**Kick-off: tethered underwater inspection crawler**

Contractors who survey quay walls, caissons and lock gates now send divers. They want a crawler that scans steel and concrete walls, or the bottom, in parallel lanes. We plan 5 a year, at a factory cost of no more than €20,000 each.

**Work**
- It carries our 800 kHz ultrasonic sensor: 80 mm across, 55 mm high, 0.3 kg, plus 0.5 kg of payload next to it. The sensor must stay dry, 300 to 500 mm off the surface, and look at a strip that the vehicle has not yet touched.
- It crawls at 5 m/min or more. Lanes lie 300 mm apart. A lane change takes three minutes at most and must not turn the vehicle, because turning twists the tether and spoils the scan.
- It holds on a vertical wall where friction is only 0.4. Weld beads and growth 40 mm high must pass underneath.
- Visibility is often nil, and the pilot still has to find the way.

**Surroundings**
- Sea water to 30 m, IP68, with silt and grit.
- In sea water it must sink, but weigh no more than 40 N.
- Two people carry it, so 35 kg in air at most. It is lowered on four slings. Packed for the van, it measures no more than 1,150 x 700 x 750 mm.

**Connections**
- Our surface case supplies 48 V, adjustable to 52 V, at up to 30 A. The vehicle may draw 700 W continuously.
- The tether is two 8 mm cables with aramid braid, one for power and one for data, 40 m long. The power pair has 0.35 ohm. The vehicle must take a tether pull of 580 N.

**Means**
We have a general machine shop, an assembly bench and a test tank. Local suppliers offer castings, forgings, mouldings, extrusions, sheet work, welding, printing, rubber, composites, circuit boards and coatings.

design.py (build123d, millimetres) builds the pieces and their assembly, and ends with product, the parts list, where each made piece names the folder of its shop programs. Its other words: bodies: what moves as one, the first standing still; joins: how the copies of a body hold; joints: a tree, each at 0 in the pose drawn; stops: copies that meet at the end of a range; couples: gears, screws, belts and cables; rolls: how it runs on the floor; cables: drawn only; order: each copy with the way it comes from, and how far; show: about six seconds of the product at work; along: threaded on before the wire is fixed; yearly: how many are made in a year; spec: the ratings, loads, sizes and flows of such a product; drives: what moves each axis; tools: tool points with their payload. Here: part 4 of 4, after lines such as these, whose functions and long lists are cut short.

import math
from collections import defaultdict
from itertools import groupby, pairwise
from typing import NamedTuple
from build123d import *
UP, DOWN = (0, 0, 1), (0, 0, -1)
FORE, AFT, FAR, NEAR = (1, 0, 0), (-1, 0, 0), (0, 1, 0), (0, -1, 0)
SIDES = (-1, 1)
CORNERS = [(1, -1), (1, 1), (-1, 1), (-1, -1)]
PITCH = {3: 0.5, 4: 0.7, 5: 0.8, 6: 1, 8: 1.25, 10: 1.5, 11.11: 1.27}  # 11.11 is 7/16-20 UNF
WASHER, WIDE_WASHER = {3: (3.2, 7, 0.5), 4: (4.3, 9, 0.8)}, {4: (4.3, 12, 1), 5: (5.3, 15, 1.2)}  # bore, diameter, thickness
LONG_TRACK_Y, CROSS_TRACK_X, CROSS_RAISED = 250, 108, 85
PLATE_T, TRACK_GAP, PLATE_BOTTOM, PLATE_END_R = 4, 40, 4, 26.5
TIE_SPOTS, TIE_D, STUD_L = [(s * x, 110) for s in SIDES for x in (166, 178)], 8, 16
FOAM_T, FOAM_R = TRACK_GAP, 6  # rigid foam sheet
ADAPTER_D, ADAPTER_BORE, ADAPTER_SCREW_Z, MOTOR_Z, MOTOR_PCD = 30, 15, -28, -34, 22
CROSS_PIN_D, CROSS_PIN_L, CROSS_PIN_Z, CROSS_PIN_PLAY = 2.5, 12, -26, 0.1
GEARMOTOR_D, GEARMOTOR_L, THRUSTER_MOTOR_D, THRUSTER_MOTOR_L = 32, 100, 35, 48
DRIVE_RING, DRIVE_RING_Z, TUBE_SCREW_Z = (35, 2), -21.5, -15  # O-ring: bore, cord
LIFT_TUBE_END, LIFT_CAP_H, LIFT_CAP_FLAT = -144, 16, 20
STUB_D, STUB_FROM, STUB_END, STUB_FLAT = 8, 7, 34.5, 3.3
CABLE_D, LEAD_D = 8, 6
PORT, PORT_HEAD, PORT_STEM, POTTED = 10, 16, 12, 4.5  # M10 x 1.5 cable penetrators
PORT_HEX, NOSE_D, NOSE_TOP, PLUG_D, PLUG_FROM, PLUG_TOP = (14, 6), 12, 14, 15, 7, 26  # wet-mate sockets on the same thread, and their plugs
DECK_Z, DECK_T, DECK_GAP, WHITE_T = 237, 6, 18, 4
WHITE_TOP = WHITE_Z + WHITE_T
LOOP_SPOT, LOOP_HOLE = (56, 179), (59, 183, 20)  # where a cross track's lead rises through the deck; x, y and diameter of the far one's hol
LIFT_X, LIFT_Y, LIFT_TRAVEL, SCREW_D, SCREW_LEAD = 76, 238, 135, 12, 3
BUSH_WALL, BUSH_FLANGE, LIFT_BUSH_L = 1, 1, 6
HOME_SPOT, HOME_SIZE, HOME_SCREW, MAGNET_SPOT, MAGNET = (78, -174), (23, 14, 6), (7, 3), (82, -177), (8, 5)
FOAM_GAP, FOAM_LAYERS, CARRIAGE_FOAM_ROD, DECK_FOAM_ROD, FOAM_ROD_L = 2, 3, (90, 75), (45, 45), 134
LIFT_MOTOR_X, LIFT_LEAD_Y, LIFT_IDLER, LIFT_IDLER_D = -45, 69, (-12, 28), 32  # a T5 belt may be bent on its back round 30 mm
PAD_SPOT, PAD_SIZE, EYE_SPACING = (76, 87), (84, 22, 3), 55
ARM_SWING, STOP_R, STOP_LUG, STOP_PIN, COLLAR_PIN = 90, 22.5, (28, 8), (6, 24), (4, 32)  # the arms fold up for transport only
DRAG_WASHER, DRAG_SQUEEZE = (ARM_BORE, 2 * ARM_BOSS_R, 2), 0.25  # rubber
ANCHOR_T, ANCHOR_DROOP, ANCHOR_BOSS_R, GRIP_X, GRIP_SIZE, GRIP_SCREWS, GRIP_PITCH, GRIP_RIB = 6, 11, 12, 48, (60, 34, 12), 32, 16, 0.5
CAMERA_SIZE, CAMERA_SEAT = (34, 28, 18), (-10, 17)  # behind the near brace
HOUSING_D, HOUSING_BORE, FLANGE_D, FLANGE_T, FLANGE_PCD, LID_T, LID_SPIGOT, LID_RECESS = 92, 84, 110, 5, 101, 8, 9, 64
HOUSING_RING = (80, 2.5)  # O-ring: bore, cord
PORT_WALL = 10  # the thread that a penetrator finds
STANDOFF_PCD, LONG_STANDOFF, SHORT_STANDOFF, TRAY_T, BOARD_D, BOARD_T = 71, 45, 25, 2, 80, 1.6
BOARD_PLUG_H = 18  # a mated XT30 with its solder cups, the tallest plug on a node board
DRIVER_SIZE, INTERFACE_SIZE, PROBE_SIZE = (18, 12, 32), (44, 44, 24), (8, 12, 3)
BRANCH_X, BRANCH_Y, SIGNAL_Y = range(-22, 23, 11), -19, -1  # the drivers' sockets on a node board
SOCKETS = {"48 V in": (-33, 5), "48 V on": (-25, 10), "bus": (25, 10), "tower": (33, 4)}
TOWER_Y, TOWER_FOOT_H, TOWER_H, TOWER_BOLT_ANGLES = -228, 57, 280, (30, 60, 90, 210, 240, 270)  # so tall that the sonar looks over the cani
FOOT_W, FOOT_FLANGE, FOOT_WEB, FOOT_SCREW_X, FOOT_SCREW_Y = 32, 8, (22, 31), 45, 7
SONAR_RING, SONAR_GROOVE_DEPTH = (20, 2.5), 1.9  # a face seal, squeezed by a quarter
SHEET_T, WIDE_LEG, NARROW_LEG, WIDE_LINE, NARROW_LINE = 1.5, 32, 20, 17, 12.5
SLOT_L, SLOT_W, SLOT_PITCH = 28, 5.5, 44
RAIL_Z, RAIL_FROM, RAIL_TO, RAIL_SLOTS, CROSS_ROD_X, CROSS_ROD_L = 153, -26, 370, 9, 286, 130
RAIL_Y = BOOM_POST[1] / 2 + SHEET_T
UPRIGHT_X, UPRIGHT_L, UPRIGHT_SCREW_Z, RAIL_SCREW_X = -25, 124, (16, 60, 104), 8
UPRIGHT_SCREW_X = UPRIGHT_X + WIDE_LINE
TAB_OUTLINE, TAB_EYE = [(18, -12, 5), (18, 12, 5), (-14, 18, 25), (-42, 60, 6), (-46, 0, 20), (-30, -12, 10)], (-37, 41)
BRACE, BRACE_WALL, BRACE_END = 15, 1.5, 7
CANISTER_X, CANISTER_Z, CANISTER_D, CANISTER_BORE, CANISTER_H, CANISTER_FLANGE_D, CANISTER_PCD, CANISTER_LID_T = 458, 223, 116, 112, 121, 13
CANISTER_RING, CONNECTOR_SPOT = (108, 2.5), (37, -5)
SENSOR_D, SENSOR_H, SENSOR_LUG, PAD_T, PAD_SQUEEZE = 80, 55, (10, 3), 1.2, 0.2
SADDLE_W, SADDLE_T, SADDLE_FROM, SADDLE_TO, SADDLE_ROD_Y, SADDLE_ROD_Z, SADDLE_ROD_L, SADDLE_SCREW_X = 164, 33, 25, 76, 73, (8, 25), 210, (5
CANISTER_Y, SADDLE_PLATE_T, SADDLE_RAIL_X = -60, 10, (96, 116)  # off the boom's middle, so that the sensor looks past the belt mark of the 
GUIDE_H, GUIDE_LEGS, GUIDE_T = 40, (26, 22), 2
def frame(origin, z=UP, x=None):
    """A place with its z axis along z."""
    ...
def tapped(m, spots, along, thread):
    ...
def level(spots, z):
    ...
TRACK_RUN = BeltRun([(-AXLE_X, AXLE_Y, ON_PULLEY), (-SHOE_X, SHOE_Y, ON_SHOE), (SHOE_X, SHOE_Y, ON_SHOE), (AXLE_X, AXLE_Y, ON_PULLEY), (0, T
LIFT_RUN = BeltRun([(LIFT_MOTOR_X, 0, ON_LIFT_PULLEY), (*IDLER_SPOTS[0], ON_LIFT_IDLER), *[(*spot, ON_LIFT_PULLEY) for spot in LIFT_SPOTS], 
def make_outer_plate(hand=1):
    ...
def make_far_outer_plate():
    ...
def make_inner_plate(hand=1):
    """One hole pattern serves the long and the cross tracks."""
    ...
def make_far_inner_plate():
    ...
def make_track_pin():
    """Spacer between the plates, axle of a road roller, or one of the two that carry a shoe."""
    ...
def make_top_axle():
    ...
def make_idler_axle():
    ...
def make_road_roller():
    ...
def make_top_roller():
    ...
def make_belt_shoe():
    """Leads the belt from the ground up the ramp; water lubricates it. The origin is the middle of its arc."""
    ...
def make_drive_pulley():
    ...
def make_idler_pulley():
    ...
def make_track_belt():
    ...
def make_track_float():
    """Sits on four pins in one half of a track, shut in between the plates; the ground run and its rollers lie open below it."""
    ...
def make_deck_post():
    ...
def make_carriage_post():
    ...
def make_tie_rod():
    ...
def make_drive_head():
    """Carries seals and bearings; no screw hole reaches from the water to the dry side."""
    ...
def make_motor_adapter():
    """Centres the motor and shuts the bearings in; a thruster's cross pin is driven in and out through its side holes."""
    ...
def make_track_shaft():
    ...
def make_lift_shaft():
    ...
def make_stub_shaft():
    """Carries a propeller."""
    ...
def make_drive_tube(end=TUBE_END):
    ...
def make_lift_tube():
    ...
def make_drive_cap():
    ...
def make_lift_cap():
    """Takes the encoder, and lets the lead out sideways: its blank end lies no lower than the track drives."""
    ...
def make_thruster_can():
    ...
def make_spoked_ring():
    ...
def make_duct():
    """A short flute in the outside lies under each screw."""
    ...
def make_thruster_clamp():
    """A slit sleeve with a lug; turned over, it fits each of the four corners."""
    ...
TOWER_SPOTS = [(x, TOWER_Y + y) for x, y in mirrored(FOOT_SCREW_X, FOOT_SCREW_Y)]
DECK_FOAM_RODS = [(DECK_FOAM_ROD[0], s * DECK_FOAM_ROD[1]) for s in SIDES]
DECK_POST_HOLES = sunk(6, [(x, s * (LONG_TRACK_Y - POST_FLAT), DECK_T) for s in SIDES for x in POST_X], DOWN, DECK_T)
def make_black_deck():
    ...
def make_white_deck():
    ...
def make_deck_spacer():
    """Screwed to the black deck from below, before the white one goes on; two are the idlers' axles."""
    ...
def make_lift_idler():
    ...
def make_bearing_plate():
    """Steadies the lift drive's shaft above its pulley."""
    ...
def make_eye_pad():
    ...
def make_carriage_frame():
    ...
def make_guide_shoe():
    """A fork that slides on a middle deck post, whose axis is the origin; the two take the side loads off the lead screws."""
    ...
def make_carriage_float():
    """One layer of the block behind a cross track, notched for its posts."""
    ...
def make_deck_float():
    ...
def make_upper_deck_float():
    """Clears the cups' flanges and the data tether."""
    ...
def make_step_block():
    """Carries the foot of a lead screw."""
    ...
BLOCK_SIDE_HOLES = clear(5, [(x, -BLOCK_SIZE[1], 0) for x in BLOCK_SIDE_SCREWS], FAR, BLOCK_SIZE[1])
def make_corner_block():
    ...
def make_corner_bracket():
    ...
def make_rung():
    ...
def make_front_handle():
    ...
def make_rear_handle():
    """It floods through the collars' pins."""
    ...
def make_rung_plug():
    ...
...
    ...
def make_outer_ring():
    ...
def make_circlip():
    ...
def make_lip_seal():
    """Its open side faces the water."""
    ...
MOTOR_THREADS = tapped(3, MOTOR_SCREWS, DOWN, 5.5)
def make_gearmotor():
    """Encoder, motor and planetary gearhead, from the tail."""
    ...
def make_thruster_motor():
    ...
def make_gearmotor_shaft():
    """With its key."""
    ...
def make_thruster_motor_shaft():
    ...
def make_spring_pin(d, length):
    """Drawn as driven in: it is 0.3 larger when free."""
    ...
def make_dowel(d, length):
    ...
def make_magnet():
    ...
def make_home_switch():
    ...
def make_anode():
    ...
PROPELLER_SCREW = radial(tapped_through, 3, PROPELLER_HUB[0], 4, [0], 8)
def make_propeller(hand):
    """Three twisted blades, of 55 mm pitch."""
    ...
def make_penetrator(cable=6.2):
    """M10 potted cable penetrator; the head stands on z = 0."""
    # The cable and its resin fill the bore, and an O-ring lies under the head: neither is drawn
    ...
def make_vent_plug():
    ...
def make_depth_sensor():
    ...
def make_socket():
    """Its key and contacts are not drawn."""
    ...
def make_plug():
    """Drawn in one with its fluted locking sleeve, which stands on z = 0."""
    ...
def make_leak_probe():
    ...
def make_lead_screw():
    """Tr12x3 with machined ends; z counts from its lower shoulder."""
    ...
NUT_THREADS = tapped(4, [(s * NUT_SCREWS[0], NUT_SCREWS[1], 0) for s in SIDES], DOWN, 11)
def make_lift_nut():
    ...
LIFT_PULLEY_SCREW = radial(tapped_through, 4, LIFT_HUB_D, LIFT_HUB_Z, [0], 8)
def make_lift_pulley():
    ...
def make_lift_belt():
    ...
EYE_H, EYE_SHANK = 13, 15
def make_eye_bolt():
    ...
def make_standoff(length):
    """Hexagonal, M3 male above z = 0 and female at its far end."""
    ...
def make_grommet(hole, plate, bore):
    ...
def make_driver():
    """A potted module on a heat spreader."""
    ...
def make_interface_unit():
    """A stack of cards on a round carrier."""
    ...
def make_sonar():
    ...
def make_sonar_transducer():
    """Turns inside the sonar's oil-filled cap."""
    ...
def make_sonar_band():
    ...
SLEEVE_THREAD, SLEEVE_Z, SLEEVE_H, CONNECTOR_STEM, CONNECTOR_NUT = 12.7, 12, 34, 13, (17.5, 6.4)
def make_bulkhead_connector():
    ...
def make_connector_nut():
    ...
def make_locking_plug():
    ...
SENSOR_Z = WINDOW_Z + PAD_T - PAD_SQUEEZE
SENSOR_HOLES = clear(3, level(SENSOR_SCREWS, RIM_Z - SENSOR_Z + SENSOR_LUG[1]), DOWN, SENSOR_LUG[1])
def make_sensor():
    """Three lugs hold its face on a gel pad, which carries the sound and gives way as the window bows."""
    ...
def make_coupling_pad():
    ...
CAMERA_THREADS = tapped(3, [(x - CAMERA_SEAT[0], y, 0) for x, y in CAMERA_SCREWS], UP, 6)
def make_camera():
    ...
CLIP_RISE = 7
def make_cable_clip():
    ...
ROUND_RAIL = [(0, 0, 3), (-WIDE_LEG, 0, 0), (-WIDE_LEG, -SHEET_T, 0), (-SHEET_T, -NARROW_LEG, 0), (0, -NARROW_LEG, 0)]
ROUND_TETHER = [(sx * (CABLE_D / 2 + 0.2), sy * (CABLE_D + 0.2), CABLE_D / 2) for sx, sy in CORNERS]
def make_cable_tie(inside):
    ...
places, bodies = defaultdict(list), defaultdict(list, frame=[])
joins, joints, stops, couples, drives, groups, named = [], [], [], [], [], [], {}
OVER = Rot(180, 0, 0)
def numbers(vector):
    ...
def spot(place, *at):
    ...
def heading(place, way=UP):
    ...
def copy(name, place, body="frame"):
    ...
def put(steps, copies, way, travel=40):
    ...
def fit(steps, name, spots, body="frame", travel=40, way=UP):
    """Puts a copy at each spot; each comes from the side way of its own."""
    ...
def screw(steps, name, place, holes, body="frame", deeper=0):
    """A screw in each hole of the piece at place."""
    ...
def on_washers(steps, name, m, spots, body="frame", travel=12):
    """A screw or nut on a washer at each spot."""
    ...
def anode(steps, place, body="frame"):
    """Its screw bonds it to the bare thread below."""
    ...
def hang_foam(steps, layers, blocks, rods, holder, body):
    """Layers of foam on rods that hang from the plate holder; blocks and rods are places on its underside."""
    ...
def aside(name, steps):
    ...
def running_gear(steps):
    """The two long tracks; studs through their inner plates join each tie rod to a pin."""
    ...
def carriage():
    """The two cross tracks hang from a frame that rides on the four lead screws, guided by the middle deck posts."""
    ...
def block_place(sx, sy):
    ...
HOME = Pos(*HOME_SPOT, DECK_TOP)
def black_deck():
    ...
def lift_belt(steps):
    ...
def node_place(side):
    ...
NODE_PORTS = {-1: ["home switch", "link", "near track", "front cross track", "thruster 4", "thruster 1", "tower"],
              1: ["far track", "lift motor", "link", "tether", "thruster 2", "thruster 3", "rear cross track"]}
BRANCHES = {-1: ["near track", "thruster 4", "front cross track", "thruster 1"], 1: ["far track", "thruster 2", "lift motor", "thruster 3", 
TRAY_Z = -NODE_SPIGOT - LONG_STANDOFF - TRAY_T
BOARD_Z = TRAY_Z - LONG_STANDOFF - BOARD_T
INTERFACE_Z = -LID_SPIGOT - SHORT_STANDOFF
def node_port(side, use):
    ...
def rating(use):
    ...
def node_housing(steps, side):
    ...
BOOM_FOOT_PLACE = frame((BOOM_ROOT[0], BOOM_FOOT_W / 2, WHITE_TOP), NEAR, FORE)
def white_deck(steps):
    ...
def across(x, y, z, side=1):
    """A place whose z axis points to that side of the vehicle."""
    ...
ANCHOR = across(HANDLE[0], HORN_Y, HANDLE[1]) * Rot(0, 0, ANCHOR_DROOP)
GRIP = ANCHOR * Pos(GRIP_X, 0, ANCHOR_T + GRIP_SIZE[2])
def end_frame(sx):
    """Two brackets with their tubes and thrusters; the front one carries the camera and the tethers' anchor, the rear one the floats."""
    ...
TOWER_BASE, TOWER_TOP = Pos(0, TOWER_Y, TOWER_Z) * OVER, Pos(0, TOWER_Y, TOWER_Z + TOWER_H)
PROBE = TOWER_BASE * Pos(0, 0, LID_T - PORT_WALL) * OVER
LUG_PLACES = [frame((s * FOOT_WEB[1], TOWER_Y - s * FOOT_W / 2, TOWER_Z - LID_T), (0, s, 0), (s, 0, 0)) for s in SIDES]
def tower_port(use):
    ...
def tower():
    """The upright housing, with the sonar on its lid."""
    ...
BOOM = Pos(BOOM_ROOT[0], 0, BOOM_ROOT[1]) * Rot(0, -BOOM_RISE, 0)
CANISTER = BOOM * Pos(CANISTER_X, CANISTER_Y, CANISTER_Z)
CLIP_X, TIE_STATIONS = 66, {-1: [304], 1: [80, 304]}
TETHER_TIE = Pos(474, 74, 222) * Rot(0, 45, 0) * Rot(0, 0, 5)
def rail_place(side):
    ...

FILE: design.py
def canister():
    steps, lid_steps = [], []
    can, = fit(steps, "Canister", [CANISTER])
    fit(steps, "Vent plug", [CANISTER * CANISTER_VENT[0].mouth], travel=16)
    anode(steps, CANISTER * CANISTER_ANODE_HOLE[0].mouth)
    fit(steps, "Coupling pad", [CANISTER * Pos(0, 0, WINDOW_Z)], travel=120)
    fit(steps, "Inspection sensor", [CANISTER * Pos(0, 0, SENSOR_Z)], travel=120)
    screw(steps, "Cap screw M3x8", CANISTER * Pos(0, 0, SENSOR_Z), SENSOR_HOLES)
    fit(lid_steps, "Canister lid", [CANISTER])
    fit(lid_steps, "Canister O-ring", [CANISTER * Pos(0, 0, RING_SEAT)], travel=15, way=DOWN)
    fit(lid_steps, "Bulkhead connector", [CANISTER * Pos(*CONNECTOR_SPOT, CANISTER_LID_T)], travel=CONNECTOR_STEM + 2)
    fit(lid_steps, "Connector nut", [CANISTER * Pos(*CONNECTOR_SPOT) * OVER], travel=12)
    put(steps, aside("canister lid", lid_steps), heading(BOOM), 20)
    fit(steps, "Cap screw M3x10", [CANISTER * Pos(*at) for at in level(CANISTER_SCREWS, CANISTER_LID_T)], travel=12)
    fit(steps, "Locking plug", [CANISTER * Pos(*CONNECTOR_SPOT, CANISTER_LID_T + SLEEVE_Z)], travel=16)
    named["canister"] = can
    return aside("canister", steps)

def boom():
    steps, face, slope = [], RAIL_Y + SHEET_T, math.degrees(math.atan2(BRACE_HEAD[1] - BRACE_FOOT[1], BRACE_HEAD[0] - BRACE_FOOT[0]))
    fit(steps, "Boom post", [BOOM])
    for s in SIDES:
        out, on_tab = heading(BOOM, (0, s, 0)), BOOM * Pos(0, flange_line(s), RAIL_Z)
        put(steps, [copy("Boom gusset", BOOM * across(0, s * RAIL_Y + SHEET_T * (s < 0), 0, -1))], out)
        rail = copy("Boom rail", rail_place(s))
        put(steps, [rail], out)
        fit(steps, "Button screw M5x20", [BOOM * across(x, s * face, web_line(s), s) for x in (-RAIL_SCREW_X, RAIL_SCREW_X)], travel=22)
        fit(steps, "Button screw M5x10", [BOOM * across(SLOT_PITCH, s * face, web_line(s), s)], travel=12)
        fit(steps, "Nut M5", [BOOM * across(SLOT_PITCH, s * (RAIL_Y - SHEET_T), web_line(s), -s)], travel=12)
        top = RAIL_Z - (NARROW_LEG if s < 0 else WIDE_LEG) - 1
        put(steps, [copy("Boom upright", BOOM * frame((UPRIGHT_X, s * RAIL_Y, top - UPRIGHT[1]), (0, -s, 0), (0, 0, s)))], out)
        fit(steps, "Button screw M5x20", [BOOM * across(UPRIGHT_SCREW_X, s * face, z, s) for z in UPRIGHT_SCREW_Z[1:]], travel=22)
        brace, on_brace = [], BOOM * across(BRACE_FOOT[0], s * (face + BRACE / 2), BRACE_FOOT[1], -1) * Rot(0, 0, slope)
        fit(brace, "Boom brace", [on_brace])
        for x, way in ((0, AFT), (BRACE_SPAN, FORE)):
            fit(brace, "Crush sleeve", [on_brace * Pos(x, 0, BRACE_WALL - BRACE / 2)], travel=15, way=way)
        put(steps, aside(f"{'near' if s < 0 else 'far'} brace", brace), out)
        fit(steps, "Cap screw M5x35", [BOOM * across(BRACE_FOOT[0], s * (face + BRACE), BRACE_FOOT[1], s)], travel=37)
        put(steps, [copy("Stay tab", on_tab * (Pos(0, 0, SHEET_T) * OVER if s < 0 else Pos(0, 0, 0)))], heading(BOOM))
        fit(steps, "Button screw M5x10", [on_tab * Pos(x, 0, SHEET_T) for x in (-RAIL_SCREW_X, RAIL_SCREW_X)], travel=12)
        fit(steps, "Nut M5", [on_tab * Pos(x, 0, -SHEET_T) * OVER for x in (-RAIL_SCREW_X, RAIL_SCREW_X)], travel=9)
        joins.append([*fit(steps, "Cable clip", [on_tab * Pos(CLIP_X, 0, 0)]), rail, "glue"])
        ties = [copy("Rail tie", rail_place(s) * Pos(x, 0, 0)) for x in TIE_STATIONS[s]]
        steps.append({"put": ties, "in_place": "tied"})
        joins.extend([tie, rail, "tie"] for tie in ties)
    fit(steps, "Nut M5", [BOOM * across(BRACE_HEAD[0], s * RAIL_Y, BRACE_HEAD[1], -s) for s in SIDES], travel=12)
    fit(steps, "Cross rod", [BOOM * across(BRACE_HEAD[0], CROSS_ROD_L / 2, BRACE_HEAD[1])], travel=CROSS_ROD_L + 5)
    fit(steps, "Nut M5", [BOOM * across(BRACE_HEAD[0], s * (face + BRACE), BRACE_HEAD[1], s) for s in SIDES], travel=12)
    on_rails = BOOM * Pos(CANISTER_X, CANISTER_Y, RAIL_Z)
    on_saddle = on_rails * Pos(0, 0, SADDLE_PLATE_T)
    fit(steps, "Saddle plate", [on_rails])
    fit(steps, "Button screw M5x20", [on_rails * Pos(x, y, -SHEET_T) * OVER for x, y in SADDLE_RAIL_SPOTS], travel=22)
    fit(steps, "Wide washer M5", [on_saddle * Pos(x, y, 0) for x, y in SADDLE_RAIL_SPOTS], travel=12)
    fit(steps, "Nut M5", [on_saddle * Pos(x, y, WIDE_WASHER[5][2]) for x, y in SADDLE_RAIL_SPOTS], travel=12)
    fit(steps, "Saddle", [on_saddle])
    fit(steps, "Button screw M5x25", [on_rails * Pos(x, y, 0) * OVER for x, y, _ in SADDLE_SCREW_SPOTS], travel=27)
    put(steps, canister(), heading(BOOM, FORE), 80)
    fit(steps, "Saddle", [on_saddle * Rot(0, 0, 180)], way=AFT)
    fit(steps, "Cable guide", [on_saddle * frame((-SADDLE_TO, SADDLE_ROD_Y - GUIDE_LINE, 0), FORE, UP)], travel=50, way=FORE)
    fit(steps, "Saddle rod", [on_saddle * frame((SADDLE_ROD_L / 2, y, z), FORE) for y, z in SADDLE_ROD_SPOTS], travel=SADDLE_ROD_L)
    for s in SIDES:
        seats = [on_saddle * frame((s * (SADDLE_TO + GUIDE_T * (s < 0 < y)), y, z), (s, 0, 0)) for y, z in SADDLE_ROD_SPOTS]
        on_washers(steps, "Nut M4", 4, seats, travel=32)
    return aside("boom", steps)


def plug_in(steps):
    """With everything in its place, the leads are laid and plugged in, and the tethers clamped."""
    for side, uses in NODE_PORTS.items():
        for use in uses[::-1]:
            fit(steps, f"{rating(use)} plug", [node_port(side, use) * Pos(0, 0, PLUG_FROM)], travel=22)
    fit(steps, "Signal plug", [tower_port(use) * Pos(0, 0, PLUG_FROM) for use in ("camera", "tether")], travel=10)
    put(steps, [copy("Tether clamp", GRIP * Pos(0, 0, -GRIP_SIZE[2]))], FAR, 20)
    outer = GRIP * Pos(0, 0, GRIP_SIZE[2])
    put(steps, [copy("Tether clamp", outer * OVER)], FAR, 20)
    fit(steps, "Wide washer M5", [outer * Pos(*at) for at in GRIP_SCREW_SPOTS], travel=10)
    fit(steps, "Cap screw M5x30", [outer * Pos(*at, WIDE_WASHER[5][2]) for at in GRIP_SCREW_SPOTS], travel=32)
    steps.append({"put": [copy("Tether tie", TETHER_TIE)], "in_place": "tied"})


def lay_out():
    steps = []
    running_gear(steps)
    put(steps, carriage(), UP, 180)
    put(steps, black_deck(), UP, 220)
    screw(steps, "Sunk screw M6x16", Pos(0, 0, DECK_Z), DECK_POST_HOLES)
    for s in SIDES:
        node_housing(steps, s)
    lift_belt(steps)
    white_deck(steps)
    for sx in SIDES:
        put(steps, end_frame(sx), (sx, 0, 0), 120)
        for sy in SIDES:
            screw(steps, "Cap screw M5x20", block_place(sx, sy), BLOCK_SIDE_HOLES)
    put(steps, [copy("Tower foot", frame((0, TOWER_Y + s * FOOT_W / 2, WHITE_TOP), (0, -s, 0), (s, 0, 0))) for s in SIDES], UP)
    fit(steps, "Cap screw M4x20", [Pos(x, y, WHITE_TOP + FOOT_FLANGE) for x, y in TOWER_SPOTS], travel=22)
    put(steps, tower(), UP, 60)
    for place in LUG_PLACES:
        screw(steps, "Cap screw M4x12", place, LUG_FOOT_HOLES)
    put(steps, boom(), heading(BOOM), 80)
    screw(steps, "Cap screw M6x30", BOOM_FOOT_PLACE, BOOM_WALL_HOLES)
    hang_foam(steps, ["Upper deck float"] + ["Deck float"] * (FOAM_LAYERS - 1), [Pos(0, 0, DECK_Z)], [Pos(x, y, DECK_Z) for x, y in DECK_FOAM_RODS], named["black deck"], "frame")
    plug_in(steps)
    return groups + steps


order = lay_out()


# Cables


def cable(d, *corners, carried=0, finish="black rubber"):
    """Each corner is rounded as widely as its legs allow; the first few points ride on the carriage."""
    spots = [Vector(c) for c in corners]
    legs = [b - a for a, b in pairwise(spots)]
    ways = [leg.normalized() for leg in legs]
    turns = [0, *[math.tan(math.acos(min(1, a.dot(b))) / 2) for a, b in pairwise(ways)], 0]
    radii = [leg.length / (a + b + 1e-6) for leg, a, b in zip(legs, turns, turns[1:])]
    through = [(spots[0], ways[0])]
    for k in range(1, len(legs)):
        reach = turns[k] * min(radii[k - 1 : k + 1])
        for at, way in ((spots[k] - ways[k - 1] * reach, ways[k - 1]), (spots[k] + ways[k] * reach, ways[k])):
            through += [(at, way)] * ((at - through[-1][0]).length > 2 and (at - spots[-1]).length > 2)
    through.append((spots[-1], ways[-1]))
    return {"d": d, "finish": finish, "through": [["carriage" if k < carried else "frame", numbers(at), numbers(way)] for k, (at, way) in enumerate(through)]}


def into_plug(port, rise):
    return [spot(port, 0, 0, PLUG_TOP + z) for z in (rise, 0)]


def into_node(side, use, rise=19):
    return into_plug(node_port(side, use), rise)


def from_motor(name, lead=20):
    """From the motor's tail, out through the penetrator behind it; the lift's lead begins in its penetrator."""
    length, port = THRUSTER_MOTOR_L if "thruster" in name else GEARMOTOR_L, named[name]["port"]
    start = spot(port, 0, 0, POTTED) if name == "lift motor" else spot(named[name]["place"], 0, 0, MOTOR_Z - length)
    return [start, spot(port, 0, 0, PORT_HEAD), spot(port, 0, 0, PORT_HEAD + lead)]


def on_boom(*spots):
    return [spot(BOOM, *at) for at in spots]


def through_grip(y):
    return [spot(GRIP, s * (GRIP_SIZE[0] / 2 + x), y * GRIP_PITCH / 2, 0) for s, x in ((1, 22), (1, 0), (-1, 0), (-1, 22))]


def cores(port, start, end, d=4):
    """Straight along a port's axis, inside a housing."""
    return cable(d, spot(port, 0, 0, start), spot(port, 0, 0, end), finish="grey plastic")


def board_leads(side):
    """From each socket of a node board straight up through its plug, and then in an S to the tray."""
    branches = list(zip(BRANCHES[side], BRANCH_X))
    power = [("link", SOCKETS["48 V in"])] if side < 0 else [("tether", SOCKETS["48 V in"]), ("link", SOCKETS["48 V on"])]
    signals = [("link", SOCKETS["bus"])] + [("tower", SOCKETS["tower"]), ("home switch", (BRANCH_X[-1], SIGNAL_Y))] * (side < 0)
    power += [(use, (x, BRANCH_Y)) for use, x in branches]
    signals += [(use, (x, SIGNAL_Y)) for use, x in branches]
    room = LONG_STANDOFF - BOARD_PLUG_H
    for leads, d, aside_by, finish in ((power, 3, -1, "red plastic"), (signals, 2, 1.7, "grey plastic")):
        for use, at in leads:
            socket, way = node_place(side) * Pos(*at, BOARD_Z + BOARD_T), node_port(side, use) * Pos(0, aside_by, BOARD_Z + BOARD_T - FLANGE_T)
            bend = min(room / 2, (room**2 + (socket.position - way.position).length ** 2) / (4 * room))
            yield cable(d, *[spot(socket, 0, 0, z) for z in (0, BOARD_PLUG_H, BOARD_PLUG_H + bend)],
                        spot(way, 0, 0, LONG_STANDOFF - bend), spot(way, 0, 0, LONG_STANDOFF + TRAY_T * (use in BRANCHES[side])), finish=finish)


def stays(side):
    eye, (x, y) = BOOM * Pos(TAB_EYE[0], flange_line(side) + side * TAB_EYE[1], RAIL_Z), (PAD_SPOT[0], side * (PAD_SPOT[1] + EYE_SPACING / 2))
    z, hang = WHITE_TOP + PAD_SIZE[2] + EYE_H + 5, [spot(eye, 0, 0, 3), spot(eye, 0, 0, -10)]
    return [cable(1.5, *hang, (-x, y - side * 12, z + 4), (-x, y - side * 6, z), (-x, y, z), finish="stainless steel"),
            cable(1.5, *hang, (24, side * 100, 405), (32, side * 104, 345), (x, y - side * 12, z + 4), (x, y - side * 6, z), (x, y, z), finish="stainless steel")]


# Routes
CLIP_Z = RAIL_Z + CLIP_RISE
PLUG = CANISTER * Pos(*CONNECTOR_SPOT, CANISTER_LID_T + SLEEVE_Z + SLEEVE_H)
TIED = {s: [spot(TETHER_TIE, x, 0, s * CABLE_D / 2) for x in (30, 0, -30)] for s in SIDES}
POWER_TETHER = [(775, 100, 4), (738, 96, 4), (606, 90, 108), *TIED[-1], (326, 148, 290), *through_grip(1), (110, 165, 332)]
DATA_TETHER = [
    (775, 110, 4), (738, 106, 4), (612, 96, 114), *TIED[1], (328, 154, 301), *through_grip(-1),
    (50, 120, 400), (-14, 10, 414), (-16, -75, 414), (-58, -78, 378), (-72, -70, 322), (-40, -60, 286), (4, -60, 268),  # behind the post, and down to the small window
    (4, -60, 208), (-44, -70, 208), (-36, -176, 208), (-36, -176, 258),  # under the decks
]
BOOM_CABLE = [
    spot(PLUG), spot(PLUG, 0, 0, 26), (550, -42, 636), (526, -16, 604), (485, 32, 533), *on_boom((344, 34, 174)),  # from the plug, round the canister
    *on_boom((290, 56, CLIP_Z + 3), (150, flange_line(1), CLIP_Z), (CLIP_X - 20, flange_line(1), CLIP_Z), (-20, flange_line(1), CLIP_Z + 6)),  # along the far rail
    (16, 44, 446), (-8, -5, 430), (-22, -66, 426), (40, -64, 468), *on_boom((CLIP_X - 20, flange_line(-1), CLIP_Z), (CLIP_X + 30, flange_line(-1), CLIP_Z)),  # round the post
    (212, -82, 470), (224, -86, 430), (202, -68, 394), (126, -66, 361), (104, -107, 340), (76, -146, 322), (48, -184, 280),  # down the near brace
]
THRUSTER_WAY = {1: [(205, 197, 288), (132, 190, 290), (90, 166, 293)], -1: [(-202, 216, 284), (-140, 220, 284), (-60, 160, 293)]}  # front and rear, on the far side
TRACK_WAY = [(-178, 55, 170), (-176, 110, 280), (-95, 140, 293)]  # up past the rear cross track and over the deck
LIFT_LOOP = [(96, LOOP_SPOT[1], 108), (*LOOP_SPOT, 108), (*LOOP_SPOT, 306)]  # slack that the lift's whole travel takes up
LIFT_MOTOR_WAY = [(LIFT_MOTOR_X, LIFT_LEAD_Y, 293)]
LINK_WAY = [(21, -76, 293), (21, -54, 252), (21, 54, 252), (21, 76, 293)]  # between the decks
CAMERA_WAY = [spot(named["camera"], -CAMERA_SIZE[0] / 2, 0, CAMERA_SIZE[2] / 2), (124, -14, 355), (122, -18, 305), (112, -80, 284), (100, -140, 280), (50, -200, 270), (0, -200, 268)]
HOME_WAY = [spot(HOME, x - HOME_SIZE[0] / 2, -3, HOME_SIZE[2] / 2) for x in (0, -11)] + [spot(HOME, -11 - HOME_SIZE[0] / 2, -3, 41)]


def motor_lead(name, side, way, lead=20, rise=19, carried=0):
    return cable(LEAD_D, *from_motor(name, lead), *way, *into_node(side, name, rise), carried=carried)


# Rails
#   48 V 30 A: the isolated surface supply, set to 52 V, with its insulation monitor and breaker; the stop button of the surface case drops its contactor.
#     The power tether (40 m, two cores of 2 mm2 and two 12 A pins to a pole, 0.35 ohm) leads to the far node, the link cable (1.5 mm2, 11 A at most) on to the near one.
#     All drives and sensors take 13.8 A rated and 22.1 A at their peaks, which leaves 47 V and 44 V at the vehicle.
#   48 V, fused branches of each node board: 5 A to each thruster controller (2.8 A rated, 4.5 A peak), 2 A to each servo driver (0.45 A rated, 0.75 A peak), 1 A to the tower (0.35 A).
#   5 V 0.6 A: the converter on each node board, for its controller, RS-485 and leak probe. The servo drivers feed their encoders.
# Drivers and inputs
#   Near node: thrusters 1 and 4 (three cores of 0.75 mm2 each, and a fourth that bonds the can to the anodes); near track and front cross track (two motor and four encoder cores each);
#     the lift's home switch, on the input of the spare fifth branch.
#   Far node: thrusters 2 and 3; far track, rear cross track and lift motor.
#   Tower: the telemetry module ends the data tether and leads the RS-485 bus. It feeds and reads the camera (power and a video pair, by a cable of its own), the sonar, the depth sensor,
#     the tower's leak probe and, by the boom cable, the inspection sensor.
#   Every lead has a keyed plug at one end at least, which passes the decks' windows. Both tethers have an aramid braid, and lie slack behind their clamp.
#   There are no brakes and no fans.
cables = [
    cable(CABLE_D, *POWER_TETHER, *into_node(1, "tether", 50)),
    cable(CABLE_D, *DATA_TETHER, *into_plug(tower_port("tether"), 18)),
    cable(CABLE_D, *BOOM_CABLE, *[spot(tower_port("canister"), 0, 0, z) for z in (PORT_HEAD + 26, PORT_HEAD, POTTED)]),
    *[motor_lead(f"thruster {k}", sy, [(x, sy * y, z) for x, y, z in THRUSTER_WAY[sx]]) for k, (sx, sy) in enumerate(CORNERS, 1)],
    *[motor_lead(name, s, [(x, s * y, z) for x, y, z in TRACK_WAY]) for name, s in (("near track", -1), ("far track", 1))],
    *[motor_lead(name, s, [(s * x, s * y, z) for x, y, z in LIFT_LOOP], 23, 32, carried=6) for name, s in (("front cross track", -1), ("rear cross track", 1))],
    motor_lead("lift motor", 1, LIFT_MOTOR_WAY, LIFT_LEAD_Y - LIFT_CAP_FLAT - PORT_HEAD),
    cable(LEAD_D, *into_node(-1, "link")[::-1], *LINK_WAY, *into_node(1, "link")),
    cable(LEAD_D, *[spot(tower_port("node"), 0, 0, z) for z in (INTERFACE_Z - LID_T, PORT_HEAD, PORT_HEAD + 28)], (0, -198, 278), (10, -178, 304), *into_node(-1, "tower", 30)),
    cable(4, *CAMERA_WAY, *into_plug(tower_port("camera"), 26)),
    cable(3, *HOME_WAY, *into_node(-1, "home switch", 10)),
    # Cores inside the housings
    *[cores(node_port(side, use), -PORT_STEM, TRAY_Z - FLANGE_T + (TRAY_T + DRIVER_SIZE[2]) * (use in BRANCHES[side])) for side, uses in NODE_PORTS.items() for use in uses],
    *[cores(tower_port(use), POTTED if use == "canister" else -PORT_STEM, INTERFACE_Z - LID_T) for use in ("tether", "canister", "camera", "depth")],
    cores(PROBE, PROBE_SIZE[2], LID_T - PORT_WALL - INTERFACE_Z, 2),
    cable(4, spot(TOWER_BASE, 0, 0, INTERFACE_Z - BOARD_T - INTERFACE_SIZE[2]), spot(TOWER_TOP, 0, 0, LID_T - PORT_STEM), finish="grey plastic"),
    cable(3, spot(named["lift motor"]["place"], 0, 0, MOTOR_Z - GEARMOTOR_L), *[spot(named["lift motor"]["port"], 0, 0, z) for z in (-LIFT_CAP_FLAT, -PORT_STEM + 2, POTTED)], finish="grey plastic"),
    cable(4, *[spot(CANISTER, *CONNECTOR_SPOT, z) for z in (CANISTER_LID_T - CONNECTOR_STEM, -25)], *[spot(CANISTER, 0, 0, SENSOR_Z + SENSOR_H + z) for z in (15, 0)], finish="grey plastic"),
    *[lead for side in SIDES for lead in board_leads(side)],
    *[wire for side in SIDES for wire in stays(side)],
]


def copies(name, piece):
    return [place * piece for place in places[name]]


ALU, BENT_ALU, STAINLESS, ACETAL = "aluminium 6061-T6", "aluminium 5052-H32", "stainless steel 316", "acetal (POM)"
BLACK, ORANGE, WHITE, BLUE = "black anodised", "#f0581a paint", "white paint", "#7f9fb2 paint"


def made(material, finish, *names):
    return {name: {"folder": name.lower().replace(" ", "_"), "material": material, "finish": finish} for name in names}


def bought(what, material, finish, grams, threads=(), **more):
    return {"bought": what, "material": material, "finish": finish, "grams": grams, **({"threads": list(threads)} if threads else {}), **more}


def male(d, z0, z1, pitch=None):
    return {"male": True, "d": d, "pitch": pitch or PITCH[d], "from": [0, 0, z0], "to": [0, 0, z1]}


def female(holes):
    return [{"male": False, "d": h.tap, "pitch": PITCH[h.tap], "from": numbers(h.at), "to": numbers(Vector(h.at) + Vector(h.along) * h.thread)} for h in holes]


STANDARDS = {"Cap screw": "ISO4762", "Button screw": "ISO7380", "Sunk screw": "ISO10642", "Set screw": "ISO4026", "Nut": "ISO10511", "Washer": "ISO7089"}
GEARMOTOR = "DC servo gearmotor 32 mm, 48 V 20 W, 86:1, with encoder and keyed 8 mm shaft"
THRUSTER_MOTOR = "brushless motor 35 mm 48 V 135 W with cross-drilled shaft"
SONAR = "mechanical scanning sonar with stepper motor, 12 to 60 V 4 W"
LEAD_SCREW = "lead screw Tr12x3 with machined ends and polymer block nut"
CONTACTS = {"Power": "4 pins of 12 A", "Signal": "8 pins of 5 A"}
PIECES = {
    **made(ALU, BLACK, "Far outer plate", "Far inner plate", "Lift tube", "Lift cap", "Tower lug", "Tether anchor"),
    **made(ALU, BLACK, "Outer plate", "Inner plate", "Track pin", "Idler axle", "Drive pulley", "Drive head", "Drive tube", "Drive cap", "Thruster can"),
    **made(ALU, BLACK, "Black deck", "Deck spacer", "Bearing plate", "Eye pad", "Carriage frame", "Step block", "Corner block", "Corner bracket", "Rung plug", "Handle plug", "Stop collar"),
    **made(ALU, BLACK, "Node cup", "Node lid", "Tower tube", "Tower lid", "Tower base", "Tower foot", "Canister", "Canister lid", "Boom foot", "Boom brace"),
    **made(ALU, "aluminium", "Tie rod", "Motor adapter", "Driver tray"),
    **made(ALU, ORANGE, "Deck post", "Carriage post", "Rung"),
    **made(ALU, WHITE, "White deck", "Float arm"),
    **made(ALU, "#d8203c paint", "Float stay"),
    "Front handle": {"folder": "front_handle", "material": ALU, "finish": ORANGE},
    "Rear handle": {"folder": "rear_handle", "material": ALU, "finish": "aluminium"},
    **made(BENT_ALU, "aluminium", "Cable guide"),
    **made(STAINLESS, "stainless steel", "Top axle", "Track shaft", "Lift shaft", "Stub shaft"),
    **made(ACETAL, "black plastic", "Road roller", "Top roller", "Idler pulley", "Lift idler", "Guide shoe", "Duct", "Float clamp"),
    **made("foam", "black plastic", "Track float", "Carriage float", "Deck float", "Upper deck float"),  # rigid closed-cell PVC foam of 80 kg/m3 that bears 14 bar
    **made("HDPE", "black plastic", "Belt shoe", "Boom post", "Saddle", "Saddle plate"),
    **made(ACETAL, "white plastic", "Spoked ring"),
    **made("PA12", "white plastic", "Thruster clamp"),
    **made("PA12", "black plastic", "Camera clamp", "Tether clamp"),
    **made("PVC", "#f4681e plastic", "Float tube", "Fender tube", "Short float tube", "Float cap", "Short float cap"),
    **made(BENT_ALU, BLUE, "Boom rail", "Boom upright", "Boom gusset", "Stay tab"),
    **made("FR4", "green plastic", "Node board"),
    **{name: {"bought": f"{STANDARDS[kind]} {size}", "material": STAINLESS, "finish": "stainless steel"} for name in places for kind, _, size in [name.rpartition(" ")] if kind in STANDARDS},
    **{name: {"bought": f"ROD M{m}x{length}", "material": STAINLESS, "finish": "stainless steel"}
       for name, m, length in (("Tie stud", 3, STUD_L), ("Float rod", 4, FOAM_ROD_L), ("Short float rod", 4, FOAM_ROD_L - FOAM_T), ("Saddle rod", 4, SADDLE_ROD_L), ("Cross rod", 5, CROSS_ROD_L))},
    **{name: {"bought": f"ORING {bore}x{cord}", "material": "rubber NBR"}
       for name, (bore, cord) in (("Drive O-ring", DRIVE_RING), ("Housing O-ring", HOUSING_RING), ("Sonar O-ring", SONAR_RING), ("Canister O-ring", CANISTER_RING))},
    "Bearing inner ring": {"bought": "BEARING 6800"},
    "Bearing outer ring": {"bought": "BEARING 6800"},
    "Circlip": bought("circlip DIN 471 10 x 1", "stainless spring steel 301", "stainless steel", 0.4, flexible=True),
    "Lip seal": bought("lip seal 9 x 19 x 4 for 5 bar, NBR with stainless spring", "rubber NBR", "black rubber", 2),
    "Cross pin": bought("spring pin ISO 8752 2.5 x 12", "spring steel", "steel", 0.3),
    "Collar pin": bought("spring pin ISO 8752 4 x 32", "stainless spring steel 301", "stainless steel", 2),
    "Stop pin": {"bought": "ISO2338 {}x{}".format(*STOP_PIN), "material": STAINLESS, "finish": "stainless steel"},
    "Magnet": {"bought": "MAGNET {}x{}".format(*MAGNET)},
    "Drag washer": bought("rubber washer 25 x 34 x 2", "rubber EPDM", "black rubber", 1),
    "Anode": bought("zinc anode 20 x 10 for an M4 screw", "zinc", "zinc steel", 20),
    "Coupling pad": bought("ultrasonic gel pad 80 x 1.2", "silicone", "clear", 7),
    **{f"Wide washer M{m}": bought(f"washer ISO 7093 M{m}", STAINLESS, "stainless steel", grams) for m, grams in ((4, 0.8), (5, 1.5))},
    "Crush sleeve": bought("round spacer 8 x 5.3 x 12", ALU, "aluminium", 0.9),
    "Grommet": bought("open grommet for a 9 mm hole, 6 mm cable", "rubber EPDM", "black rubber", 0.4),
    "Deck grommet": bought("open grommet for a 20 mm hole in 6 mm plate, bore 16", "rubber EPDM", "black rubber", 1.5),
    "Track bush": bought("flanged polymer bush 8 x 10 x 5", ACETAL, "grey plastic", 0.4),
    "Lift bush": bought("flanged polymer bush 8 x 10 x 7", ACETAL, "grey plastic", 0.4),
    "Track belt": bought(f"double-sided timing belt 38 DT10, moulded endless with aramid cords, {TRACK_RUN.teeth} teeth", "TPU", "#b8a02c plastic", 200),
    "Lift belt": bought(f"timing belt 10 T5, {LIFT_RUN.teeth} teeth", "TPU", "#c8bc78 plastic", 35),
    "Lift pulley": bought("timing pulley T5, 20 teeth, bore 8", ALU, "aluminium", 22, female(LIFT_PULLEY_SCREW)),
    "Lead screw": bought(LEAD_SCREW, STAINLESS, "stainless steel", 125),
    "Lift nut": bought(LEAD_SCREW, ACETAL, "black plastic", 15, female(NUT_THREADS)),
    "Gearmotor": bought(GEARMOTOR, "steel C45", "steel", 335, female(MOTOR_THREADS)),
    "Gearmotor shaft": bought(GEARMOTOR, "steel C45", "steel", 13),
    "Thruster motor": bought(THRUSTER_MOTOR, ALU, "aluminium", 150, female(MOTOR_THREADS)),
    "Thruster motor shaft": bought(THRUSTER_MOTOR, "steel C45", "steel", 7),
    "Right propeller": bought("propeller 80 mm, three blades, right hand", "PA6-GF30", "grey plastic", 18, female(PROPELLER_SCREW)),
    "Left propeller": bought("propeller 80 mm, three blades, left hand", "PA6-GF30", "grey plastic", 18, female(PROPELLER_SCREW)),
    "Penetrator": bought("potted cable penetrator M10 with O-ring, for 6 mm cable", ALU, "aluminium", 6, [male(PORT, 0, -PORT_STEM)]),
    "Large penetrator": bought("potted cable penetrator M10 with O-ring, for 8 mm cable", ALU, "aluminium", 6, [male(PORT, 0, -PORT_STEM)]),
    **{f"{kind} socket": bought(f"keyed wet-mate socket M10 with O-ring, {pins}", ALU, "aluminium", 7, [male(PORT, 0, -PORT_STEM), male(NOSE_D, PORT_HEX[1], NOSE_TOP, 1)]) for kind, pins in CONTACTS.items()},
    **{f"{kind} plug": bought(f"keyed wet-mate plug with locking sleeve, {pins}", ALU, "aluminium", 7, [{**male(NOSE_D, 0, NOSE_TOP - PLUG_FROM, 1), "male": False}]) for kind, pins in CONTACTS.items()},
    "Depth sensor": bought("pressure sensor 10 bar, M10 with O-ring, 5 V", STAINLESS, "stainless steel", 16, [male(PORT, 0, -PORT_STEM)]),
    "Leak probe": bought("self-adhesive sponge leak probe", "FR4", "grey plastic", 0.5),
    "Home switch": bought("potted reed switch with moulded lead, 23 x 14 x 6", "PBT-GF30", "black plastic", 4),
    "Vent plug": bought("vacuum test plug M10 with O-ring", ALU, "aluminium", 7, [male(PORT, 0, -PORT_STEM)]),
    "Eye bolt": bought("eye bolt M5", STAINLESS, "stainless steel", 9, [male(5, 0, -EYE_SHANK)]),
    **{name: bought(f"hex standoff M3 x {length}, male-female", ALU, "aluminium", length / 14, [male(3, 0, 6), *female(tapped(3, [(0, 0, -length)], UP, 7))])
       for name, length in (("Long standoff", LONG_STANDOFF), ("Short standoff", SHORT_STANDOFF))},
    "Motor driver": bought("DC servo driver module 12 to 60 V 3 A with encoder input", ALU, "blue plastic", 14),
    "Thruster controller": bought("brushless speed controller module 12 to 60 V 6 A, reversible", ALU, "red plastic", 14),
    "Interface unit": bought("telemetry module with attitude sensor, video server, sonar port and inputs for depth and leak, 12 to 60 V 6 W", "FR4", "green plastic", 70),
    "Sonar": bought(SONAR, "PVC", "black plastic", 260, [male(PORT, 0, -PORT_STEM)]),
    "Sonar transducer": bought(SONAR, "PVC", "grey plastic", 40),
    "Sonar band": bought("band clamp 52 mm", STAINLESS, "stainless steel", 8),
    "Inspection sensor": bought("ultrasonic inspection sensor 12 to 60 V 5 W", ALU, "aluminium", 300),
    "Connector nut": bought("jam nut 7/16-20", "brass C360", "brass", 9, [{**male(CONNECTOR_THREAD, 0, CONNECTOR_NUT[1]), "male": False}]),
    "Bulkhead connector": bought("micro wet-mate bulkhead connector with O-ring, 8 pins, 7/16-20", "brass C360", "brass", 40, [male(CONNECTOR_THREAD, 0, -CONNECTOR_STEM), male(SLEEVE_THREAD, SLEEVE_Z, SLEEVE_Z + 12, 1.27)]),
    "Locking plug": bought("micro wet-mate plug, 8 pins, with locking sleeve", ACETAL, "red plastic", 20, [{**male(SLEEVE_THREAD, 0, 13, 1.27), "male": False}]),
    "Camera": bought("underwater camera 12 to 60 V 2 W", ALU, "black paint", 40, female(CAMERA_THREADS)),
    "Cable clip": bought("self-adhesive cable clip 8 mm", "PA6", "white plastic", 2),
    **{name: bought("cable tie 4.8 mm", "PA6", "black plastic", grams, flexible=True) for name, grams in (("Rail tie", 0.8), ("Tether tie", 0.5))},
}

if __name__ == "__main__":
    assembly = Compound(children=[
        *copies("Inner plate", make_inner_plate()),  # Inner plate
        *copies("Far inner plate", make_far_inner_plate()),  # Far inner plate
        *copies("Track pin", make_track_pin()),  # Track pin
        *copies("Top axle", make_top_axle()),  # Top axle
        *copies("Idler axle", make_idler_axle()),  # Idler axle
        *copies("Deck post", make_deck_post()),  # Deck post
        *copies("Anode", make_anode()),  # Anode
        *copies("Gearmotor", make_gearmotor()),  # Gearmotor
        *copies("Gearmotor shaft", make_gearmotor_shaft()),  # Gearmotor shaft
        *copies("Motor adapter", make_motor_adapter()),  # Motor adapter
        *copies("Track shaft", make_track_shaft()),  # Track shaft
        *copies("Cross pin", make_spring_pin(CROSS_PIN_D, CROSS_PIN_L)),  # Cross pin
        *copies("Bearing inner ring", make_inner_ring()),  # Bearing inner ring
        *copies("Bearing outer ring", make_outer_ring()),  # Bearing outer ring
        *copies("Circlip", make_circlip()),  # Circlip
        *copies("Drive head", make_drive_head()),  # Drive head
        *copies("Drive O-ring", make_o_ring(*DRIVE_RING)),  # Drive O-ring
        *copies("Lip seal", make_lip_seal()),  # Lip seal
        *copies("Drive tube", make_drive_tube()),  # Drive tube
        *copies("Drive cap", make_drive_cap()),  # Drive cap
        *copies("Penetrator", make_penetrator()),  # Penetrator
        *copies("Step block", make_step_block()),  # Step block
        *copies("Lift bush", make_bush(STUB_D, LIFT_BUSH_L, 14)),  # Lift bush
        *copies("Tie rod", make_tie_rod()),  # Tie rod
        *copies("Tie stud", make_rod(3, STUD_L)),  # Tie stud
        *copies("Drive pulley", make_drive_pulley()),  # Drive pulley
        *copies("Track belt", make_track_belt()),  # Track belt
        *copies("Idler pulley", make_idler_pulley()),  # Idler pulley
        *copies("Top roller", make_top_roller()),  # Top roller
        *copies("Road roller", make_road_roller()),  # Road roller
        *copies("Belt shoe", make_belt_shoe()),  # Belt shoe
        *copies("Track float", make_track_float()),  # Track float
        *copies("Outer plate", make_outer_plate()),  # Outer plate
        *copies("Far outer plate", make_far_outer_plate()),  # Far outer plate
        *copies("Track bush", make_bush(STUB_D, PLATE_T, 15)),  # Track bush
        *copies("Carriage frame", make_carriage_frame()),  # Carriage frame
        *copies("Lift nut", make_lift_nut()),  # Lift nut
        *copies("Lead screw", make_lead_screw()),  # Lead screw
        *copies("Guide shoe", make_guide_shoe()),  # Guide shoe
        *copies("Magnet", make_magnet()),  # Magnet
        *copies("Carriage post", make_carriage_post()),  # Carriage post
        *copies("Float rod", make_rod(4, FOAM_ROD_L)),  # Float rod
        *copies("Short float rod", make_rod(4, FOAM_ROD_L - FOAM_T)),  # Short float rod
        *copies("Carriage float", make_carriage_float()),  # Carriage float
        *copies("Black deck", make_black_deck()),  # Black deck
        *copies("Corner block", make_corner_block()),  # Corner block
        *copies("Deck float", make_deck_float()),  # Deck float
        *copies("Upper deck float", make_upper_deck_float()),  # Upper deck float
        *copies("Home switch", make_home_switch()),  # Home switch
        *copies("Lift shaft", make_lift_shaft()),  # Lift shaft
        *copies("Lift tube", make_lift_tube()),  # Lift tube
        *copies("Lift cap", make_lift_cap()),  # Lift cap
        *copies("Stub shaft", make_stub_shaft()),  # Stub shaft
        *copies("Node lid", make_node_lid()),  # Node lid
        *copies("Power socket", make_socket()),  # Power socket
        *copies("Signal socket", make_socket()),  # Signal socket
        *copies("Power plug", make_plug()),  # Power plug
        *copies("Signal plug", make_plug()),  # Signal plug
        *copies("Housing O-ring", make_o_ring(*HOUSING_RING)),  # Housing O-ring
        *copies("Long standoff", make_standoff(LONG_STANDOFF)),  # Long standoff
        *copies("Driver tray", make_driver_tray()),  # Driver tray
        *copies("Grommet", make_grommet(TRAY_WAY_D, TRAY_T, LEAD_D + 0.2)),  # Grommet
        *copies("Deck grommet", make_grommet(LOOP_HOLE[2], DECK_T, PLUG_D + 1)),  # Deck grommet
        *copies("Motor driver", make_driver()),  # Motor driver
        *copies("Thruster controller", make_driver()),  # Thruster controller
        *copies("Short standoff", make_standoff(SHORT_STANDOFF)),  # Short standoff

        *copies("Node board", make_node_board()),  # Node board
        *copies("Node cup", make_node_cup()),  # Node cup
        *copies("Vent plug", make_vent_plug()),  # Vent plug
        *copies("Large penetrator", make_penetrator(CABLE_D)),  # Large penetrator
        *copies("Lift belt", make_lift_belt()),  # Lift belt
        *copies("Lift pulley", make_lift_pulley()),  # Lift pulley
        *copies("Deck spacer", make_deck_spacer()),  # Deck spacer
        *copies("Lift idler", make_lift_idler()),  # Lift idler
        *copies("White deck", make_white_deck()),  # White deck
        *copies("Boom foot", make_boom_foot()),  # Boom foot
        *copies("Eye pad", make_eye_pad()),  # Eye pad
        *copies("Eye bolt", make_eye_bolt()),  # Eye bolt
        *copies("Bearing plate", make_bearing_plate()),  # Bearing plate
        *copies("Corner bracket", make_corner_bracket()),  # Corner bracket
        *copies("Rung", make_rung()),  # Rung
        *copies("Rung plug", make_rung_plug()),  # Rung plug
        *copies("Rear handle", make_rear_handle()),  # Rear handle
        *copies("Handle plug", make_handle_plug()),  # Handle plug
        *copies("Stop collar", make_stop_collar()),  # Stop collar
        *copies("Collar pin", make_spring_pin(*COLLAR_PIN)),  # Collar pin
        *copies("Drag washer", make_washer(*DRAG_WASHER)),  # Drag washer
        *copies("Stop pin", make_dowel(*STOP_PIN)),  # Stop pin
        *copies("Float arm", make_float_arm()),  # Float arm
        *copies("Short float tube", make_short_float_tube()),  # Short float tube
        *copies("Short float cap", make_short_float_cap()),  # Short float cap
        *copies("Thruster clamp", make_thruster_clamp()),  # Thruster clamp
        *copies("Thruster motor", make_thruster_motor()),  # Thruster motor
        *copies("Thruster motor shaft", make_thruster_motor_shaft()),  # Thruster motor shaft
        *copies("Thruster can", make_thruster_can()),  # Thruster can
        *copies("Spoked ring", make_spoked_ring()),  # Spoked ring
        *copies("Right propeller", make_propeller(1)),  # Right propeller
        *copies("Duct", make_duct()),  # Duct
        *copies("Left propeller", make_propeller(-1)),  # Left propeller
        *copies("Float clamp", make_float_clamp()),  # Float clamp
        *copies("Float tube", make_float_tube()),  # Float tube
        *copies("Fender tube", make_fender_tube()),  # Fender tube
        *copies("Float stay", make_float_stay()),  # Float stay
        *copies("Float cap", make_float_cap()),  # Float cap
        *copies("Front handle", make_front_handle()),  # Front handle
        *copies("Camera clamp", make_camera_clamp()),  # Camera clamp
        *copies("Camera", make_camera()),  # Camera
        *copies("Tether anchor", make_tether_anchor()),  # Tether anchor
        *copies("Tether clamp", make_tether_clamp()),  # Tether clamp
        *copies("Tower foot", make_tower_foot()),  # Tower foot
        *copies("Tower base", make_tower_base()),  # Tower base
        *copies("Tower lug", make_tower_lug()),  # Tower lug
        *copies("Depth sensor", make_depth_sensor()),  # Depth sensor
        *copies("Leak probe", make_leak_probe()),  # Leak probe
        *copies("Interface unit", make_interface_unit()),  # Interface unit
        *copies("Tower tube", make_tower_tube()),  # Tower tube
        *copies("Tower lid", make_tower_lid()),  # Tower lid
        *copies("Sonar O-ring", make_o_ring(*SONAR_RING)),  # Sonar O-ring
        *copies("Sonar", make_sonar()),  # Sonar
        *copies("Sonar transducer", make_sonar_transducer()),  # Sonar transducer
        *copies("Sonar band", make_sonar_band()),  # Sonar band
        *copies("Boom post", make_boom_post()),  # Boom post
        *copies("Boom gusset", make_boom_gusset()),  # Boom gusset
        *copies("Boom rail", make_boom_rail()),  # Boom rail
        *copies("Boom upright", make_boom_upright()),  # Boom upright
        *copies("Boom brace", make_boom_brace()),  # Boom brace
        *copies("Crush sleeve", make_washer(5.3, 8, BRACE - 2 * BRACE_WALL)),  # Crush sleeve
        *copies("Stay tab", make_stay_tab()),  # Stay tab
        *copies("Cable clip", make_cable_clip()),  # Cable clip
        *copies("Rail tie", make_cable_tie(ROUND_RAIL)),  # Rail tie
        *copies("Cross rod", make_rod(5, CROSS_ROD_L)),  # Cross rod
        *copies("Saddle plate", make_saddle_plate()),  # Saddle plate
        *copies("Saddle", make_saddle()),  # Saddle
        *copies("Canister", make_canister()),  # Canister
        *copies("Coupling pad", make_coupling_pad()),  # Coupling pad
        *copies("Inspection sensor", make_sensor()),  # Inspection sensor
        *copies("Canister lid", make_canister_lid()),  # Canister lid
        *copies("Canister O-ring", make_o_ring(*CANISTER_RING)),  # Canister O-ring
        *copies("Bulkhead connector", make_bulkhead_connector()),  # Bulkhead connector
        *copies("Connector nut", make_connector_nut()),  # Connector nut
        *copies("Locking plug", make_locking_plug()),  # Locking plug
        *copies("Cable guide", make_cable_guide()),  # Cable guide
        *copies("Saddle rod", make_rod(4, SADDLE_ROD_L)),  # Saddle rod
        *copies("Tether tie", make_cable_tie(ROUND_TETHER)),  # Tether tie
        *copies("Button screw M3x10", make_button_screw(3, 10)),  # Button screw M3x10
        *copies("Button screw M4x8", make_button_screw(4, 8)),  # Button screw M4x8
        *copies("Button screw M4x12", make_button_screw(4, 12)),  # Button screw M4x12
        *copies("Button screw M4x16", make_button_screw(4, 16)),  # Button screw M4x16
        *copies("Button screw M5x10", make_button_screw(5, 10)),  # Button screw M5x10

        *copies("Button screw M5x20", make_button_screw(5, 20)),  # Button screw M5x20
        *copies("Button screw M5x25", make_button_screw(5, 25)),  # Button screw M5x25
        *copies("Button screw M8x16", make_button_screw(8, 16)),  # Button screw M8x16
        *copies("Button screw M8x20", make_button_screw(8, 20)),  # Button screw M8x20
        *copies("Cap screw M3x6", make_cap_screw(3, 6)),  # Cap screw M3x6
        *copies("Cap screw M3x8", make_cap_screw(3, 8)),  # Cap screw M3x8
        *copies("Cap screw M3x10", make_cap_screw(3, 10)),  # Cap screw M3x10
        *copies("Cap screw M3x12", make_cap_screw(3, 12)),  # Cap screw M3x12
        *copies("Cap screw M3x18", make_cap_screw(3, 18)),  # Cap screw M3x18
        *copies("Cap screw M4x10", make_cap_screw(4, 10)),  # Cap screw M4x10
        *copies("Cap screw M4x12", make_cap_screw(4, 12)),  # Cap screw M4x12
        *copies("Cap screw M4x16", make_cap_screw(4, 16)),  # Cap screw M4x16
        *copies("Cap screw M4x20", make_cap_screw(4, 20)),  # Cap screw M4x20
        *copies("Cap screw M4x22", make_cap_screw(4, 22)),  # Cap screw M4x22
        *copies("Cap screw M4x25", make_cap_screw(4, 25)),  # Cap screw M4x25
        *copies("Cap screw M5x16", make_cap_screw(5, 16)),  # Cap screw M5x16
        *copies("Cap screw M5x20", make_cap_screw(5, 20)),  # Cap screw M5x20
        *copies("Cap screw M5x30", make_cap_screw(5, 30)),  # Cap screw M5x30
        *copies("Cap screw M5x35", make_cap_screw(5, 35)),  # Cap screw M5x35
        *copies("Cap screw M6x30", make_cap_screw(6, 30)),  # Cap screw M6x30
        *copies("Nut M3", make_nut(3)),  # Nut M3
        *copies("Nut M4", make_nut(4)),  # Nut M4
        *copies("Nut M5", make_nut(5)),  # Nut M5
        *copies("Set screw M3x8", make_set_screw(3, 8)),  # Set screw M3x8
        *copies("Set screw M4x6", make_set_screw(4, 6)),  # Set screw M4x6
        *copies("Set screw M5x10", make_set_screw(5, 10)),  # Set screw M5x10
        *copies("Sunk screw M3x6", make_sunk_screw(3, 6)),  # Sunk screw M3x6
        *copies("Sunk screw M3x10", make_sunk_screw(3, 10)),  # Sunk screw M3x10
        *copies("Sunk screw M3x12", make_sunk_screw(3, 12)),  # Sunk screw M3x12
        *copies("Sunk screw M3x20", make_sunk_screw(3, 20)),  # Sunk screw M3x20
        *copies("Sunk screw M4x12", make_sunk_screw(4, 12)),  # Sunk screw M4x12
        *copies("Sunk screw M4x14", make_sunk_screw(4, 14)),  # Sunk screw M4x14
        *copies("Sunk screw M6x16", make_sunk_screw(6, 16)),  # Sunk screw M6x16
        *copies("Washer M3", make_washer(*WASHER[3])),  # Washer M3
        *copies("Washer M4", make_washer(*WASHER[4])),  # Washer M4
        *copies("Wide washer M4", make_washer(*WIDE_WASHER[4])),  # Wide washer M4
        *copies("Wide washer M5", make_washer(*WIDE_WASHER[5])),  # Wide washer M5
    ])

product = {
    "name": "Underwater inspection crawler",
    "yearly": 5,
    "pieces": PIECES,
    "bodies": dict(bodies),
    "joins": joins,
    "joints": joints,
    "stops": [*stops, {"joint": "lift", "at": 0, "between": [named["carriage frame"], named["deck bush"]]},
              {"joint": "lift", "at": -LIFT_TRAVEL, "between": [named["lead screw 4"]["nut"], named["step bush"]]}],
    "couples": couples,
    "drives": drives,
    "rolls": {"along": list(FORE), "wheels": [[name, named[name]["pulley"]] for name in ("near track", "far track")]},
    "tools": [{"on": named["canister"], "at": spot(CANISTER, 0, 0, -CANISTER_H), "payload_kg": 0.5}],
    "cables": cables,
    "order": order,
    "show": [
        {"move": {f"thruster {k}": 720 * sx * sy for k, (sx, sy) in enumerate(CORNERS, 1)} | {"roll": 250, "sonar scan": 180}, "seconds": 2},
        {"move": {"front cross track": 360, "rear cross track": 360, "lift": -CROSS_RAISED / 2, "sonar scan": 360}, "seconds": 1.5},
        {"move": {"lift": -CROSS_RAISED}, "seconds": 1},
        {"move": {"lift": 0, "float arms": ARM_SWING}, "seconds": 1.5},
    ],
    # Made for 30 m of sea water. With the floats down, as drawn, it is 26 N heavy in it and 0.7 N m down by the stern; with the payload, 31 N and 2 N m down by the head,
    # of the 3.5 N m that the ground run resists. Buoyancy acts some 8 mm above the weight, which steadies it on the bottom and turns its upper end to a wall;
    # the thrusters hold its attitude, and press it down against the tethers' drag. The tethers' anchor is rated for twice its weight in air.
    "spec": {"grams": 26400, "volts": 48, "watts": 700, "ip": 68, "loads": [{"on": named["anchor"], "newtons": 580, "way": heading(ANCHOR, FORE), "at": spot(ANCHOR, GRIP_X, 0, ANCHOR_T)}]},
}
